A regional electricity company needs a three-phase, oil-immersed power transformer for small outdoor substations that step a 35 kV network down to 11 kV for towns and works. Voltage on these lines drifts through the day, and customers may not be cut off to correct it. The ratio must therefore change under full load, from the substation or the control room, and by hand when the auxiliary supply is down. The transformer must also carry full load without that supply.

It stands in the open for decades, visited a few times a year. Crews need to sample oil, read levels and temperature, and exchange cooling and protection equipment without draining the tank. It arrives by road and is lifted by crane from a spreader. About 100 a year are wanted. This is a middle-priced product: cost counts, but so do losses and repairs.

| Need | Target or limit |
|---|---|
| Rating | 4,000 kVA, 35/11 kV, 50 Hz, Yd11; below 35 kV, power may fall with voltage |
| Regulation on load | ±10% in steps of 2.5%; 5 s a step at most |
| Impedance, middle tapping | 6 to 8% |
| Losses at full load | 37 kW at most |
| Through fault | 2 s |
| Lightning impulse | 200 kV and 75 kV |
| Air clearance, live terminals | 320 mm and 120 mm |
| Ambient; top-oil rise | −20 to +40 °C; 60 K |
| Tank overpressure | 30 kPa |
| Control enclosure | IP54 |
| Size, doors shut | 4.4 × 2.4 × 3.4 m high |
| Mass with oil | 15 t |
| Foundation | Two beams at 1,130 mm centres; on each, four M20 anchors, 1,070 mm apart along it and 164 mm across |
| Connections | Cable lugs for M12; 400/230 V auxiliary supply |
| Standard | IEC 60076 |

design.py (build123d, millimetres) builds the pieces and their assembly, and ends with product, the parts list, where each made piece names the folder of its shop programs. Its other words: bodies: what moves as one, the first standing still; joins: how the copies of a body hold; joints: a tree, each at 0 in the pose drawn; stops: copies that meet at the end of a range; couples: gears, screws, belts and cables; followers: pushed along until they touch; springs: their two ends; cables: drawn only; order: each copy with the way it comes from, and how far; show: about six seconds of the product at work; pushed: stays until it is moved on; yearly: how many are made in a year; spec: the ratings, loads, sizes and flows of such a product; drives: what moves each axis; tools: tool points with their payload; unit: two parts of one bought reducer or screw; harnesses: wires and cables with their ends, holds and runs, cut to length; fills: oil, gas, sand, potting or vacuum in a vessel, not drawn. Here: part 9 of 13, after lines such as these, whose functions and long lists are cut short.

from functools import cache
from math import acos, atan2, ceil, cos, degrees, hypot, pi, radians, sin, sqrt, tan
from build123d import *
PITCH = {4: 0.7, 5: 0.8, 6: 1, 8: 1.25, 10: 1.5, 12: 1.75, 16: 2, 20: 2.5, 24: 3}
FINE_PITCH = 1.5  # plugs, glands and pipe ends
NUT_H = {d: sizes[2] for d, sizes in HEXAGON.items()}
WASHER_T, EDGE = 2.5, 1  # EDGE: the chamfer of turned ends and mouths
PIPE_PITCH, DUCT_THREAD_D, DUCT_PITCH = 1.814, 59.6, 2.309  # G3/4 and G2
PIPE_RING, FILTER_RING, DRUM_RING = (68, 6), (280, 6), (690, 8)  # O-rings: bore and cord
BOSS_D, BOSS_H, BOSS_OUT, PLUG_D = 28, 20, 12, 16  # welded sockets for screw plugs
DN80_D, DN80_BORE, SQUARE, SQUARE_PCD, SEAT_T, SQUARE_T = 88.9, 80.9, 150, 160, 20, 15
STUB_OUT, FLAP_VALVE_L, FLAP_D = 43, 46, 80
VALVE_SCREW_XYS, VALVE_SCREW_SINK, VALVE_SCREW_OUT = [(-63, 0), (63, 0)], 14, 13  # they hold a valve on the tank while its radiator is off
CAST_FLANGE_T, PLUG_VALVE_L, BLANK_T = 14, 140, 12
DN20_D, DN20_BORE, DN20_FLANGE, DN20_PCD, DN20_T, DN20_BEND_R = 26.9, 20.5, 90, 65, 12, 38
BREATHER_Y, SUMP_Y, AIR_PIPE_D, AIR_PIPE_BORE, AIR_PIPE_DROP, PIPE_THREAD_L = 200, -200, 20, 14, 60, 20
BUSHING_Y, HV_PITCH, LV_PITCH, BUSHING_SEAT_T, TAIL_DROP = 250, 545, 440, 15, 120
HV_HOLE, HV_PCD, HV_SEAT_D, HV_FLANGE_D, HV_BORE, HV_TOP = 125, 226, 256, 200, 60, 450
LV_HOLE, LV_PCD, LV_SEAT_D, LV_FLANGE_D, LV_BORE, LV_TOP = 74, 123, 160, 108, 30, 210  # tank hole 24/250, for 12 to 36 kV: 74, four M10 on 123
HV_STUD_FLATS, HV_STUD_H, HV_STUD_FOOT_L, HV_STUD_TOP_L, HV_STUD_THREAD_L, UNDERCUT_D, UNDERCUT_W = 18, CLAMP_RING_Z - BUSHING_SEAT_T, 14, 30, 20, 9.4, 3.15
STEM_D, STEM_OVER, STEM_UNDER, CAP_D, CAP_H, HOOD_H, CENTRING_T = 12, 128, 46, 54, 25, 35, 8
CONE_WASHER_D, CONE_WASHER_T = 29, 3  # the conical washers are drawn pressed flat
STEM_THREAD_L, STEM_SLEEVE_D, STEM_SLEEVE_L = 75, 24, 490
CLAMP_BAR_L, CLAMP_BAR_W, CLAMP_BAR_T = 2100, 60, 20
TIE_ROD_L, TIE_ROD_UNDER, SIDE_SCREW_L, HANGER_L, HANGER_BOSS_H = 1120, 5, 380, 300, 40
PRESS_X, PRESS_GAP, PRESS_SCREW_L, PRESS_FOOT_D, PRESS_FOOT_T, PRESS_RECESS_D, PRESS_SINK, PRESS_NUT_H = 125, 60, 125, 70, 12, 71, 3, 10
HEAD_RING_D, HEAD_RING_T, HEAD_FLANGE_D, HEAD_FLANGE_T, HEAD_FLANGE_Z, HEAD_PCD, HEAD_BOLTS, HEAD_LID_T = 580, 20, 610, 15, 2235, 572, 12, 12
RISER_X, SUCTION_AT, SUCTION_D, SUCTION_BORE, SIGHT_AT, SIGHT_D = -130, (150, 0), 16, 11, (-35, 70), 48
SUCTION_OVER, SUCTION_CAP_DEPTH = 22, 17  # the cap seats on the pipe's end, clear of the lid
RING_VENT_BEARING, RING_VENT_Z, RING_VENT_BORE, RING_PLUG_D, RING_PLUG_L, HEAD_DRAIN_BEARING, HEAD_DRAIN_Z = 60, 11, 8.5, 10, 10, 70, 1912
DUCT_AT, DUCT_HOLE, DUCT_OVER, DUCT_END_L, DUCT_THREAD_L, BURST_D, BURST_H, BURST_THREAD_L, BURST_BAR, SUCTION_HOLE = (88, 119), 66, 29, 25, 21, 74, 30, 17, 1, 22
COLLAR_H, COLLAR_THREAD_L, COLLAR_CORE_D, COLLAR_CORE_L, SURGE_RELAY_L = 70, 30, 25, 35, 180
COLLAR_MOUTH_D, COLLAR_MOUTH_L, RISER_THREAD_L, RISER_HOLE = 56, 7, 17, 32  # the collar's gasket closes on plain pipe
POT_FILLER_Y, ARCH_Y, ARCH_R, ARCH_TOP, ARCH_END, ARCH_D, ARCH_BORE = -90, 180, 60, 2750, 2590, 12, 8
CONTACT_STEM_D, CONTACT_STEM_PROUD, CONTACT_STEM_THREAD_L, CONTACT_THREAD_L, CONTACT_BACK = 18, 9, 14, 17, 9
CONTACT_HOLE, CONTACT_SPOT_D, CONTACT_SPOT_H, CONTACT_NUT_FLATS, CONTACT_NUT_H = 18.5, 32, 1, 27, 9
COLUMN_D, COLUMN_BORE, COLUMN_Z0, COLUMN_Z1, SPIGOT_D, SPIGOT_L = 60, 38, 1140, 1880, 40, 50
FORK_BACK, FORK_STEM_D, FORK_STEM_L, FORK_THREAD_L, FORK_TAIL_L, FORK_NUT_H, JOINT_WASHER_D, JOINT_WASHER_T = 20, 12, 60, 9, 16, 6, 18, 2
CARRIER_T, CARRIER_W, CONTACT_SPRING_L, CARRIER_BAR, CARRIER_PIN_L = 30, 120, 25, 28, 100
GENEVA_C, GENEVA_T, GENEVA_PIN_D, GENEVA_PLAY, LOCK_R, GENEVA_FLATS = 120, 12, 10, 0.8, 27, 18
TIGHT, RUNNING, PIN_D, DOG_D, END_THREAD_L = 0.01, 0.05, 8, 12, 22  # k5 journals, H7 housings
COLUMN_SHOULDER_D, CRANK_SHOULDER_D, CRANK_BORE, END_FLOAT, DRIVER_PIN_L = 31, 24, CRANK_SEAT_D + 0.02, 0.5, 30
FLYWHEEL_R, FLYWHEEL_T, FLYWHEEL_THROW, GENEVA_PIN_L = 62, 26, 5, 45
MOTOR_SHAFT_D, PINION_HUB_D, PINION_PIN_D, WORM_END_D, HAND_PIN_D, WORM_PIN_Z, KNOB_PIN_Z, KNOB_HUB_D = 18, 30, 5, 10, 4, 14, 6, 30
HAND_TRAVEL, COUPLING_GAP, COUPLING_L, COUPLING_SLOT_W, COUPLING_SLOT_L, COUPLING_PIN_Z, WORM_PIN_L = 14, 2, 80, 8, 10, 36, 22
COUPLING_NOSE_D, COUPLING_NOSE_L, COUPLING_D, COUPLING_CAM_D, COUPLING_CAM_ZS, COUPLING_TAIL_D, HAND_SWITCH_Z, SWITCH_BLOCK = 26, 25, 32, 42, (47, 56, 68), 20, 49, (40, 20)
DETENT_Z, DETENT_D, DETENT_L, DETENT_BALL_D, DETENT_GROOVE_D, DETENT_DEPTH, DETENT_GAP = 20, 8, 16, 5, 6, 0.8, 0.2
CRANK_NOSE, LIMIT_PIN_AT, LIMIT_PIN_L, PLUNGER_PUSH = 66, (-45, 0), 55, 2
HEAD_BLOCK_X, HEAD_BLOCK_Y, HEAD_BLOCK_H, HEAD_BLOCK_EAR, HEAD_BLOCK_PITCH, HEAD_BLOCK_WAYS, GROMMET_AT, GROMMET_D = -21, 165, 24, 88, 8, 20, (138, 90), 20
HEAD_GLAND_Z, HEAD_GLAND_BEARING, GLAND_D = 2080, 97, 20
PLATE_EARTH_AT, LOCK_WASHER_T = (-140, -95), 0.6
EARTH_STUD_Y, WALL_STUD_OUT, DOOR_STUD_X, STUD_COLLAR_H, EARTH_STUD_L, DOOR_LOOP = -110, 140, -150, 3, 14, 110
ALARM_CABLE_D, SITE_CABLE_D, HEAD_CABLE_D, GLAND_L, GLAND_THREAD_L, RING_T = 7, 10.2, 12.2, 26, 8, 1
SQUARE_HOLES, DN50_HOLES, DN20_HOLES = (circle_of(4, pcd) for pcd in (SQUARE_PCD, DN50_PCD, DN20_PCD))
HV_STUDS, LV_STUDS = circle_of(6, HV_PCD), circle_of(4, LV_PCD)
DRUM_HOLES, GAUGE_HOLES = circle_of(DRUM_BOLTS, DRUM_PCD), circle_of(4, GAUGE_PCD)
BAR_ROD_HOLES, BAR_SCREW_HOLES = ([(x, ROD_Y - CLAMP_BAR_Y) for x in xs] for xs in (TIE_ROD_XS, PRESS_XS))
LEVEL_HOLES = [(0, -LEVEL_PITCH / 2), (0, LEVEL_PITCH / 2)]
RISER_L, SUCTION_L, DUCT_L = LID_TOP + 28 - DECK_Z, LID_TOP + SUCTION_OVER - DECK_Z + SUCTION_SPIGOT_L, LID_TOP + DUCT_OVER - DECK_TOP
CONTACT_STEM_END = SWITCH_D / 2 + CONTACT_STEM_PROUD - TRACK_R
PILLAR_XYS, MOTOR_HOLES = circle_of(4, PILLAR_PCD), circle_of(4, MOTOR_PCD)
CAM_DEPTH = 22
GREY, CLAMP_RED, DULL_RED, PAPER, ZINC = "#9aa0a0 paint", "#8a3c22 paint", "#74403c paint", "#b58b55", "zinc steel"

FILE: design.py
TINNED, PHOSPHATED, GLASS_FIBRE = "#7d6e68 steel", "#55575a steel", "#b4b56a plastic"
STEEL, STRONG_STEEL = "mild steel S235", "structural steel S355"


def made(material, finish, *names, **more):
    return {name: {"folder": name.lower().replace(" ", "_"), "material": material, "finish": finish, **more} for name in names}


def bought(what, finish, material, grams, *threads):
    return {"bought": what, "finish": finish, "material": material, "grams": grams, **({"threads": list(threads)} if threads else {})}


def standard(what, finish, *names):
    return {name: {"bought": what, "finish": finish} for name in names}


def male(d, pitch, z0, z1, at=(0, 0)):
    return {"male": True, "d": d, "pitch": pitch, "from": [*at, z0], "to": [*at, z1]}


def female(d, pitch, z0, z1, at=(0, 0)):
    return {**male(d, pitch, z0, z1, at), "male": False}


def locking_bolt(d, length, finish, grams):
    return bought(f"hexagon flange bolt EN 1665 M{d}x{length} with locking patch", finish, "steel", grams, male(d, PITCH[d], 0, -length))


def lock_nut(d, grams):
    return bought(f"all-metal lock nut ISO 7042 M{d}", "steel", "steel", grams, female(d, PITCH[d], 0, d))


def steel_pin(kind, d, length):
    return bought(f"{kind} {d} x {length}", "steel", "steel", round(0.00785 * pi * d * d / 4 * length, 1))


def stem_threads(top):
    length = STEM_UNDER + TAIL_DROP + top + STEM_OVER
    return [male(STEM_D, 1.75, 0, STEM_UNDER), male(STEM_D, 1.75, length, length - STEM_THREAD_L)]


BUTTERFLY = "radiator butterfly valve DN80, 150 square, NBR lined, with quarter-turn stops and two captive fixing screws M8"
PLUG_VALVE = "flanged plug valve DN50 PN6 with hand wheel and quarter-turn stops, one flange tapped and grooved"
COCK = "bleed cock M16x1.5 with NBR seal and quarter-turn stops"
LEVEL_GAUGE = "float oil level gauge 215"
THERMOMETER = "dial thermometer 0 to 120 C with capillary, bulb and two contacts 230 V"
SIGHT = "screw-in sight glass M48x2 with NBR seal"
DOWEL, GROOVED_PIN = "hardened dowel pin ISO 8734", "grooved pin ISO 8740"
MOTOR = "three-phase motor 400 V 90 W 900 rpm with worm gearbox 20:1 and second worm shaft end"
LATCH = "quarter-turn cam latch 22 with keyed wing knob"
MICRO_SWITCH = "basic switch with roller plunger, changeover, 250 V 15 A"
CRANK_KNOB, DETENT = "hand knob 65 with fold-away crank handle, bore 16, cross hole 4", "stainless spring plunger M8 with ball, 30 N, with locking patch"
JOINT_NUT, JOINT_NUT_THREAD = "all-metal lock nut M8 with captive conical washer DIN 6796", female(8, PITCH[8], JOINT_WASHER_T, JOINT_WASHER_T + 8)
WASHER_NUT, WASHER_NUT_THREAD = "brass hexagon nut M12 with captive conical washer", female(12, PITCH[12], CONE_WASHER_T, CONE_WASHER_T + NUT_H[12])
TIE_MOUNT, GLAND_THREAD = "glued cable tie mount 20 x 20", male(GLAND_D, FINE_PITCH, 0, -GLAND_THREAD_L)
SURGE_THREADS = [{"male": False, "d": 8, "pitch": 1.25, "from": [side * SURGE_RELAY_L / 2, y, z], "to": [side * (SURGE_RELAY_L / 2 - 14), y, z]}
                 for side in (-1, 1) for y, z in DN20_HOLES]

PIECES = {
    **made(STRONG_STEEL, GREY, "Tank floor", "Front wall", "Rear wall", "End wall", "Nose wall", "Stiffener", "Wall rib", "Hook doubler", "Cover", "Cover rib"),
    **made(STEEL, GREY, "Skid", "Jacking bar", "Locator", "Rim bar", "End rim", "Nose rim", "Gasket stop", "End gasket stop", "Lifting hook", "Valve stub", "Drain stub",
           "Pipe flange", "Thermometer pad", "Cabinet bar", "Cover eye", "Lifting lug", "Plug boss", "Thermometer pocket"),
    **made(STEEL, GREY, "Valve seat", threads=[female(d, PITCH[d], 0, SEAT_T, at) for d, points in ((16, SQUARE_HOLES), (8, VALVE_SCREW_XYS)) for at in points]),
    **made(STEEL, GREY, "HV seat", threads=[female(12, 1.75, 0, BUSHING_SEAT_T, at) for at in HV_STUDS]),
    **made(STEEL, GREY, "LV seat", threads=[female(10, 1.5, 0, BUSHING_SEAT_T, at) for at in LV_STUDS]),
    **made(STEEL, GREY, "Hanger boss", threads=[female(24, 3, 0, HANGER_BOSS_H)]),
    **made(STEEL, GREY, "Header", "Header cap", "Square flange", "Panel strap", "Tie boss", "Radiator tie", "Filter shell", "Filter pipe",
           "Filter top flange", "Filter foot flange", "Filter lid", "Filter bottom", "Screen post", "Screen plate", "Conservator shell", "Conservator end",
           "Conservator flange", "Conservator lid", "Saddle", "Conservator arm", "Cable channel", "Filler neck", "Air pipe", "Gas riser",
           "Down pipe", "Blank flange"),
    **made(STEEL, GREY, "Head ring", "Head shell", "Head flange", "Head lid", "Socket pad", "Socket pad end", "Hand shaft bush", "Gland boss",
           "Small flange", "Pot pipe", "Pot shell", "Pot end", "Pot flange", "Pot lid", "Pot strut", "Strut foot", "Breather arch", "Cabinet body", "Cabinet roof",
           "Gland plate", "Door frame", "Cabinet door", "Latch keeper", "Tie bridge", "Cable rail"),
    **made("steel DC01", GREY, "Panel half"),
    **made("stainless steel 304", GREY, "Earth pad"),
    **made(STRONG_STEEL, CLAMP_RED, "Lower clamp", "Front upper clamp", "Rear upper clamp"),
    **made(STRONG_STEEL, CLAMP_RED, "Clamp bar", threads=[female(20, PITCH[20], 0, CLAMP_BAR_T, at) for at in BAR_SCREW_HOLES]),
    **made(STRONG_STEEL, CLAMP_RED, "Lower clamp bar", threads=[female(20, PITCH[20], 0, CLAMP_BAR_T, at) for at in BAR_ROD_HOLES]),
    **made(STEEL, CLAMP_RED, "Core foot", "Upright bracket"),
    **made(STEEL, DULL_RED, "Riser collar", threads=[female(DN20_D, PIPE_PITCH, COLLAR_MOUTH_L, COLLAR_THREAD_L)]),
    **made(STEEL, PHOSPHATED, "Oil riser", threads=[male(DN20_D, PIPE_PITCH, RISER_L, RISER_L - RISER_THREAD_L)]),
    **made(STEEL, GREY, "Relief duct", threads=[male(DUCT_THREAD_D, DUCT_PITCH, DUCT_L, DUCT_L - DUCT_THREAD_L)]),
    **made(STEEL, PHOSPHATED, "Switch flange", "Deck", "Column boss", "Suction pipe", "Frame pillar"),
    **made(STEEL, ZINC, "Shelf pillar", "Drive frame", "Crank boss", "Bearing spacer", "Brake block", "Spring post", "Motor shelf", "Switch block", "Gear plate", "HV clamp"),
    **made("steel C45", "blackened steel", "Column head", "Column foot", "Crank", "Spring pin", "Flywheel", "Hand coupling", "Step cam"),
    **made("steel C45", ZINC, "HV stud", threads=[male(12, PITCH[12], -UNDERCUT_W, -HV_STUD_FOOT_L),
                                                  male(12, PITCH[12], HV_STUD_H + HV_STUD_TOP_L, HV_STUD_H + HV_STUD_TOP_L - HV_STUD_THREAD_L)]),
    **made("alloy steel 42CrMo4", "steel", "Geneva wheel", "Crank shaft", "Pinion"),
    **made("bronze CuSn12", "bronze", "Geneva driver", "Drive wheel", "Spring sheave"),
    **made("stainless steel 304", "stainless steel", "Hand shaft"),
    **made("aluminium 6061-T6", "aluminium", "LV claw"),
    **made("spring steel", "steel", "Contact spring", "Brake spring"),
    **made("phenolic laminate", "#6b4326 plastic", "Brake shoe"),
    **made("rubber NBR", "black rubber", "Cover gasket", "HV gasket", "HV cushion", "LV gasket", "Stem seal", "Cabinet pad",
           "Gauge gasket", "Head gasket", "Collar gasket", "Small gasket", "Pot gasket", "Deck gasket", "Socket gasket"),
    **made("foam", "black foam", "Door seal"),
    **made("acrylic", "clear", "Door pane"),
    **made("porcelain", "#2e1519 glaze", "HV porcelain", "LV porcelain"),
    **made("copper ETP", TINNED, "HV stem", threads=stem_threads(HV_TOP)),
    **made("copper ETP", TINNED, "LV stem", threads=stem_threads(LV_TOP)),
    **made("copper ETP", TINNED, "Cover bond"),
    **made("brass C360", "nickel", "Bushing cap"),
    **made("brass C360", "#241c1c paint", "Bushing hood"),
    **made("brass C360", "brass", "Contact fork"),
    **made("grain-oriented electrical steel", "#4a4d57 steel", "Outer limb", "Centre limb", "Yoke", "Upper yoke"),
    **made("copper winding", "copper", "LV winding", "HV winding", "Tap winding"),
    **made("copper ETP", "copper", "Left LV lead", "Middle LV lead", "Right LV lead", "Short delta link", "Long delta link", "HV lead",
           "Winding terminal", "Lead lug", "Long lead lug", "Core earth strap", "Tap link", "Star bar"),
    **made("copper CuCr1Zr", "copper", "Fixed contact", threads=[male(CONTACT_STEM_D, FINE_PITCH, CONTACT_STEM_END, CONTACT_STEM_END - CONTACT_STEM_THREAD_L),
                                                                 female(8, PITCH[8], CONTACT_STEM_END, CONTACT_STEM_END - CONTACT_THREAD_L)]),
    **made("copper CuCr1Zr", "copper", "Contact roller", "Roller pin"),
    **made("insulation winding", PAPER, "Core tube", "Main barrier", "Outer barrier", "Lead sleeve", "HV lead sleeve", "Stem sleeve",
           "Core duct mat", "LV duct mat", "Main duct mat", "HV duct mat", "Limb packing"),
    **made("insulation winding", GLASS_FIBRE, "Lower yoke band", "Upper yoke band", "Limb bandage"),
    **made("pressboard", PAPER, "Foot pad", "Clamp pad", "Phase barrier"),
    **made("laminated pressboard", PAPER, "Lower end ring", "Upper end ring", "Lead board", "Lead comb", "Lead stay", "Lead guide"),
    **made("densified wood", "beech", "Yoke cradle", "Coil beam", "Link block", "Lead cleat", "Lead upright"),
    **made("filament-wound GRP", GLASS_FIBRE, "Switch cylinder", "Column", "Suction tube"),
    **made("G10 laminate", GLASS_FIBRE, "Switch floor", "Contact carrier", "HV centring disc", "LV centring disc"),
    "Butterfly valve": bought(BUTTERFLY, GREY, "cast iron", 5000, *[male(8, PITCH[8], -FLAP_VALVE_L / 2, -FLAP_VALVE_L / 2 - VALVE_SCREW_OUT, at) for at in VALVE_SCREW_XYS]),
    "Valve liner": bought(BUTTERFLY, "black rubber", "rubber NBR", 75),
    "Butterfly flap": bought(BUTTERFLY, GREY, "steel", 450),
    "Plug valve": bought(PLUG_VALVE, GREY, "cast iron", 7000, *[female(12, PITCH[12], PLUG_VALVE_L / 2, PLUG_VALVE_L / 2 - CAST_FLANGE_T, at) for at in DN50_HOLES]),
    "Valve wheel": bought(PLUG_VALVE, GREY, "brass", 900),
    "Bleed cock": bought(COCK, "#5c5650 paint", "brass", 480, male(PLUG_D, 1.5, 0, -12)),
    "Bleed cock key": bought(COCK, "#5c5650 paint", "brass", 120),
    "Relief valve": bought("pressure relief valve DN50, 55 kPa, with trip contact 230 V", GREY, "aluminium", 2200),
    "Gas relay": bought("gas relay DN50, two floats, alarm and trip contacts 230 V", GREY, "aluminium", 4500),
    "Surge relay": bought("oil surge relay DN20 with trip contact 230 V", GREY, "aluminium", 3500, *SURGE_THREADS),
    "Screen mesh": bought("wire mesh disc 230, 1.6 mm mesh", "stainless steel", "stainless steel 304", 80),
    "Gas elbow": bought("welding elbow 60.3 x 3.6, R 76", GREY, STEEL, 600),
    "Riser elbow": bought("welding elbow 26.9 x 3.2, R 38", GREY, STEEL, 110),
    "Breather": bought("silica gel breather 1 kg with oil cup", "#4f6fae plastic", "PC", 2000, female(AIR_PIPE_D, 1.5, 15, 0)),
    "Pot breather": bought("silica gel breather 0.1 kg with oil cup", GREY, "aluminium", 280, female(ARCH_D, 1.5, 15, 0)),
    "Level gauge": bought(LEVEL_GAUGE, "#2c2226 paint", "aluminium", 3500, *[female(8, 1.25, 0, 16, at) for at in GAUGE_HOLES]),
    "Gauge bezel": bought(LEVEL_GAUGE, "#857a7e paint", "aluminium", 50),
    "Gauge seal": bought(LEVEL_GAUGE, "black rubber", "rubber NBR", 3),
    "Gauge glass": bought(LEVEL_GAUGE, "clear", "glass", 150),
    "Level pointer": bought(LEVEL_GAUGE, "white paint", "aluminium", 65),
    "Level float": bought(LEVEL_GAUGE, "stainless steel", "stainless steel 304", 140),
    "Level glass": bought("oil level glass, 90 centres, with two hollow screws M10", "#2e2c2a plastic", "PA12", 150, *[male(10, 1.5, 0, -12, at) for at in LEVEL_HOLES]),
    "Thermometer": bought(THERMOMETER, "#27508f paint", "aluminium", 3000),
    "Thermometer mask": bought(THERMOMETER, "#10142c paint", "aluminium", 55),
    "Thermometer dial": bought(THERMOMETER, "white paint", "aluminium", 40),
    "Thermometer seal": bought(THERMOMETER, "black rubber", "rubber NBR", 3),
    "Thermometer glass": bought(THERMOMETER, "clear", "glass", 160),
    "Thermometer pointer": bought(THERMOMETER, "#6e1c1c paint", "aluminium", 4),
    # The bulb is sealed to its thermometer by the capillary, and is bought and fitted with it
    "Thermometer bulb": bought("thermometer bulb 13 x 150 with union M16x1.5", "brass", "brass", 200, male(PLUG_D, 1.5, 0, -12)),
    "Screw plug": bought("hexagon screw plug M16x1.5 with NBR seal", GREY, "steel", 55, male(PLUG_D, 1.5, 0, -12)),
    "Filler plug": bought("hexagon screw plug M30x1.5 with NBR seal", GREY, "steel", 170, male(30, 1.5, 0, -12)),
    "Sampling plug": bought("oil sampling nipple M16x1.5 with NBR seal and cap", GREY, "brass", 200, male(PLUG_D, 1.5, 0, -12)),
    "Suction cap": bought("hexagon sealing cap M16x1.5 with an NBR seal in its floor", GREY, "steel", 60, female(SUCTION_D, 1.5, 0, SUCTION_CAP_DEPTH)),
    "Suction grommet": bought("rubber grommet 22 x 16, groove 12", "black rubber", "rubber NBR", 4),
    "Ring plug": bought("bleed screw M10x10 with NBR seal", GREY, "steel", 11, male(RING_PLUG_D, PITCH[RING_PLUG_D], 0, -RING_PLUG_L)),
    "Duct grommet": bought("rubber grommet 66 x 60, groove 12", "black rubber", "rubber NBR", 14),
    "Bursting disc": bought(f"screw-on bursting disc G2, {BURST_BAR} bar, with NBR seal and bleed screw", GREY, "stainless steel 304", 420, female(DUCT_THREAD_D, DUCT_PITCH, 0, BURST_THREAD_L)),
    "Sight glass": bought(SIGHT, DULL_RED, "aluminium", 500, male(SIGHT_D, 2, 0, -HEAD_LID_T)),
    "Sight pane": bought(SIGHT, "clear", "glass", 17),
    "Control socket": bought("heavy-duty panel socket with sprung lid, 16 poles, 400 V 16 A", "#77705c paint", "aluminium", 450),
    "Gear motor": bought(MOTOR, "#3f6d8c paint", "aluminium", 7000, *[female(6, 1, 0, 14, at) for at in MOTOR_HOLES]),
    "Gear motor shaft": bought(MOTOR, "steel", "steel", 310),
    "Worm shaft": bought(MOTOR, "steel", "steel", 35),
    "Micro switch": bought(MICRO_SWITCH, "black plastic", "bakelite", 50),
    "Switch plunger": bought(MICRO_SWITCH, "stainless steel", "stainless steel 304", 14),
    "Head terminals": bought(f"spring terminal block, {HEAD_BLOCK_WAYS} ways with two jumpers and an earth foot, top entry, 500 V 16 A", "#a9a9a0 plastic", "PA6 V0", 110),
    "Grommet": bought("rubber grommet 20 x 14, groove 15", "black rubber", "rubber NBR", 4),
    "Shaft seal": bought("pressure shaft seal 25 x 40 x 7 NBR, 5 bar", "black rubber", "rubber NBR", 10),
    "Hand shaft seal": bought("shaft seal 16 x 22 x 4 NBR", "black rubber", "rubber NBR", 1.5),
    "Transition resistor": bought("wirewound transition resistor 8 ohm, 66 A for 50 ms", "#d8d2c0 plastic", "ceramic steatite", 180, male(6, 1, 0, -12)),
    "Drive spring": bought("extension spring DIN 2097 4.5 x 50 x 186 free, full loops", "blackened steel", "spring steel", 430),
    "Hand knob": bought(CRANK_KNOB, "black paint", "aluminium", 145),
    "Knob handle": bought(CRANK_KNOB, "black paint", "aluminium", 16),
    "Detent body": bought(DETENT, "stainless steel", "stainless steel 304", 5, male(DETENT_D, PITCH[DETENT_D], 0, DETENT_L)),
    "Detent ball": bought(DETENT, "stainless steel", "stainless steel 304", 0.5),
    "Pressure screw": bought(f"pressure screw M20 x {PRESS_SCREW_L}, 8.8, with hexagon socket, swivel foot {PRESS_FOOT_D} and lock nut", "blackened steel", "steel", 830,
                             male(20, PITCH[20], PRESS_SINK + PRESS_GAP, PRESS_SCREW_L)),
    "Contact nut": bought("sealing lock nut M18x1.5 with NBR ring", "brass", "brass", 28, female(CONTACT_STEM_D, FINE_PITCH, 0, CONTACT_NUT_H)),
    "Fork nut": bought("thin all-metal lock nut M12", "steel", "steel", 8, female(FORK_STEM_D, PITCH[FORK_STEM_D], 0, FORK_NUT_H)),
    "Star nut": bought(JOINT_NUT, "steel", "steel", 8, JOINT_NUT_THREAD),
    "Pigtail nut": bought(JOINT_NUT, "steel", "steel", 8, JOINT_NUT_THREAD),
    "Contact bolt": bought("hexagon bolt M8x16 A2 with captive conical washer DIN 6900-5", "stainless steel", "stainless steel 304", 15, male(8, PITCH[8], 0, -14)),
    "Earth bolt": bought("hexagon bolt M12x20 A2 with captive washer ISO 10644", "blackened steel", "stainless steel 304", 39, male(12, PITCH[12], 0, WASHER_T - 20)),
    "Side screw": bought("hexagon bolt DIN 931 M24 x 380, 8.8", "steel", "steel", 1450, male(24, PITCH[24], 73 - SIDE_SCREW_L, -SIDE_SCREW_L)),
    "Foot bolt": locking_bolt(16, 35, "steel", 110),
    "Cleat bolt": locking_bolt(10, 35, "steel", 36),
    "Upright bolt": locking_bolt(10, 40, "steel", 39),
    "Strap bolt": locking_bolt(10, 16, "steel", 26),
    "Pillar bolt": locking_bolt(10, 30, ZINC, 33),
    "Motor bolt": locking_bolt(6, 20, ZINC, 8),
    "Magnet bolt": bought("hexagon flange bolt M8x18 with locking patch and a magnet in its tall head", "stainless steel", "stainless steel 304", 55, male(8, PITCH[8], 0, -18)),
    "Tie rod nut": lock_nut(20, 63),
    "Side nut": lock_nut(24, 110),
    "Hanger nut": lock_nut(24, 110),
    "Earth stud": bought("earthing weld stud M6 with contact collar", "copper", STEEL, 6, male(6, PITCH[6], STUD_COLLAR_H, EARTH_STUD_L)),
    "Earth nut": bought("serrated flange nut DIN 6923 M6", ZINC, "steel", 3.5, female(6, PITCH[6], 0, 6)),
    "Breather drain": bought("breather drain M20x1.5 IP66", "nickel", "brass", 60, GLAND_THREAD),
    "Geneva pin": steel_pin(DOWEL, GENEVA_PIN_D, GENEVA_PIN_L),
    "Drive dog": steel_pin(DOWEL, DOG_D, 32),
    "Limit pin": steel_pin(DOWEL, DOG_D, LIMIT_PIN_L),
    "Driver pin": steel_pin(DOWEL, PIN_D, DRIVER_PIN_L),
    "Worm pin": steel_pin(GROOVED_PIN, HAND_PIN_D, WORM_PIN_L),
    "Coupling pin": steel_pin(GROOVED_PIN, HAND_PIN_D, COUPLING_D),
    "Knob pin": steel_pin(GROOVED_PIN, HAND_PIN_D, KNOB_HUB_D),
    "Pinion pin": steel_pin(GROOVED_PIN, PINION_PIN_D, PINION_HUB_D),
    "Carrier pin": steel_pin(GROOVED_PIN, PIN_D, CARRIER_PIN_L),
    "Crank dowel": steel_pin(GROOVED_PIN, PIN_D, 40),
    "Column pin": steel_pin(GROOVED_PIN, PIN_D, COLUMN_D),
    "Board bolt": bought("glass-fibre hexagon bolt M10x90", GLASS_FIBRE, "pultruded GRP", 16, male(10, PITCH[10], 0, -90)),
    "Board nut": bought("glass-fibre hexagon nut M10", GLASS_FIBRE, "G10 laminate", 2, female(10, PITCH[10], 0, NUT_H[10])),
    "Stay bolt": bought("glass-fibre hexagon bolt M8x45", GLASS_FIBRE, "pultruded GRP", 6, male(8, PITCH[8], 0, -45)),
    "Terminal nut": bought(WASHER_NUT, TINNED, "brass", 30, WASHER_NUT_THREAD),
    "Lug nut": bought(WASHER_NUT, "brass", "brass", 30, WASHER_NUT_THREAD),
    "Stem spring": bought("stack of four disc springs DIN 2093 28 x 12.2 x 1.5", "blackened steel", "spring steel", 24),
    "Earth screw": bought("hexagon screw M5x8 with captive serrated lock washer", ZINC, "steel", 3, male(5, PITCH[5], 0, LOCK_WASHER_T - 8)),
    "Cabinet heater": bought("PTC enclosure heater 230 V 20 W, double insulated, with thermostat and thermal fuse", "black plastic", "PA6 V0", 110),
    "Position sensor": bought("touchless angle sensor 36, two-wire 4 to 20 mA, 24 V, with leads", "black plastic", "PA6 V0", 30),
    "Plate spacer": bought("spacer 8.4 x 20 x 12", ZINC, "steel", 24),
    "Alarm gland": bought("cable gland M20x1.5 for 5 to 9 mm", "nickel", "brass", 45, GLAND_THREAD),
    "Control gland": bought("cable gland M20x1.5 for 8 to 13 mm", "nickel", "brass", 45, GLAND_THREAD),
    "Site gland": bought("cable gland M20x1.5 for 8 to 13 mm", "nickel", "brass", 45, GLAND_THREAD),
    "Loom mount": bought(TIE_MOUNT, "white plastic", "PA6", 1),
    "Head mount": bought(TIE_MOUNT, "white plastic", "PA6", 1),
    "Push button": bought("rail push button, one make contact, 250 V 16 A", "#d5d5d0 plastic", "PA6 V0", 60),
    "Stop button": bought("rail push button, red, latching, one break contact, 250 V 16 A", "#b8352c plastic", "PA6 V0", 60),
    "Selector switch": bought("rail changeover switch, local - off - remote, 250 V 16 A", "#d5d5d0 plastic", "PA6 V0", 60),
    "Step relay": bought("one-shot time relay 230 V 8 A: one pulse of 1 s for each command, however long", "#d5d5d0 plastic", "PA6 V0", 65),
    "Direction relay": bought("bistable relay with two coils 230 V and one changeover contact 8 A", "#d5d5d0 plastic", "PA6 V0", 110),
    "Main switch": bought("switch disconnector, 3 poles, 400 V 16 A, padlockable", "#b8352c plastic", "PA6 V0", 220),
    "Tap indicator": bought("tap position indicator 230 V with operation counter, loop supply and repeat output 4 to 20 mA", "#55595e plastic", "PA6 V0", 250),
    "DIN rail": bought("slotted DIN rail 35 x 7.5 x 300", ZINC, "steel", 100),
    "Motor breaker": bought("motor protection switch, 3 poles, 400 V 0.63 A", "#d5d5d0 plastic", "PA6 V0", 260),
    "Control breaker": bought("miniature circuit breaker, 2 poles, 230 V 2 A", "#d5d5d0 plastic", "PA6 V0", 220),
    "Contactor": bought("contactor 400 V 9 A with a make and a break contact, coil 230 V", "#55595e plastic", "PA6 V0", 320),
    "Terminal strip": bought("42 rail terminals 4 mm2, 800 V, five of them earthed to the rail", "#a9a9a0 plastic", "PA6 V0", 400),
    "Hinge post": bought("weld-on lift-off hinge 14 x 80, pin half with stop", GREY, STEEL, 180),
    "Hinge leaf": bought("weld-on lift-off hinge 14 x 80, socket half", GREY, STEEL, 100),
    "Latch housing": bought(LATCH, "chrome", "zinc", 55, male(22, 1.5, 0, -CAM_DEPTH)),
    "Latch nut": bought("lock nut M22x1.5", ZINC, "steel", 10, female(22, 1.5, 0, 5)),
    "Latch knob": bought(LATCH, "chrome", "zinc", 60),
    "Latch cam": bought(LATCH, "chrome", "zinc", 30),
    **standard("BEARING 6004", "steel", "Crank bearing outer", "Crank bearing inner"),
    **standard("BEARING 6005", "steel", "Column bearing outer", "Column bearing inner"),
    **standard("ORING {}x{}".format(*PIPE_RING), "black rubber", "Pipe gasket"),
    **standard("ORING {}x{}".format(*FILTER_RING), "black rubber", "Filter gasket", "Filter top gasket"),
    **standard("ORING {}x{}".format(*DRUM_RING), "black rubber", "Conservator gasket"),
    **standard("ISO7045 M4x25", ZINC, "Switch screw"),
    **standard("ISO7045 M4x12", ZINC, "Block screw"),
    **standard("ISO7045 M4x8", ZINC, "Heater screw"),
    **standard("ISO4017 M10x50", ZINC, "Deck bolt"),
    **standard("ISO10642 M8x30", ZINC, "Flange screw"),
    **standard("ISO4017 M12x30", GREY, "Conservator bolt", "Head bolt", "Filter bolt", "Flange bolt"),
    **standard("ISO4017 M12x60", GREY, "Strut bolt"),
    **standard("ISO4017 M16x60", GREY, "Cover bolt"),
    **standard("ISO4017 M16x80", GREY, "Valve bolt"),
    **standard("ISO4017 M5x8", ZINC, "Rail screw"),
    **standard("ISO4017 M6x16", ZINC, "Socket bolt"),
    **standard("ISO4017 M8x20 A2", "stainless steel", "Screen bolt"),
    **standard("ISO4017 M8x16", GREY, "Tie bolt"),
    **standard("ISO4017 M8x16 A2", "stainless steel", "Thermometer bolt"),
    **standard("ISO4017 M8x25", GREY, "Pot bolt"),
    **standard("ISO4017 M8x25 A2", "stainless steel", "Gauge bolt", "Relay bolt"),
    **standard("ISO4017 M8x35", ZINC, "Cabinet bolt"),
    **standard("ISO4032 M10", ZINC, "LV claw nut"),
    **standard("ISO4032 M12", "brass", "Tail nut"),
    **standard("ISO4032 M12", TINNED, "Hood nut"),
    **standard("ISO4032 M12", ZINC, "HV clamp nut"),
    **standard("ISO4032 M16", GREY, "Cover nut", "Arm nut"),
    **standard("ROD M10x70", ZINC, "LV stud"),
    **standard("ROD M16x40", GREY, "Arm stud"),
    **standard(f"ROD M20x{TIE_ROD_L}", "steel", "Tie rod"),
    **standard("ROD M24x300", "steel", "Hanger"),
}
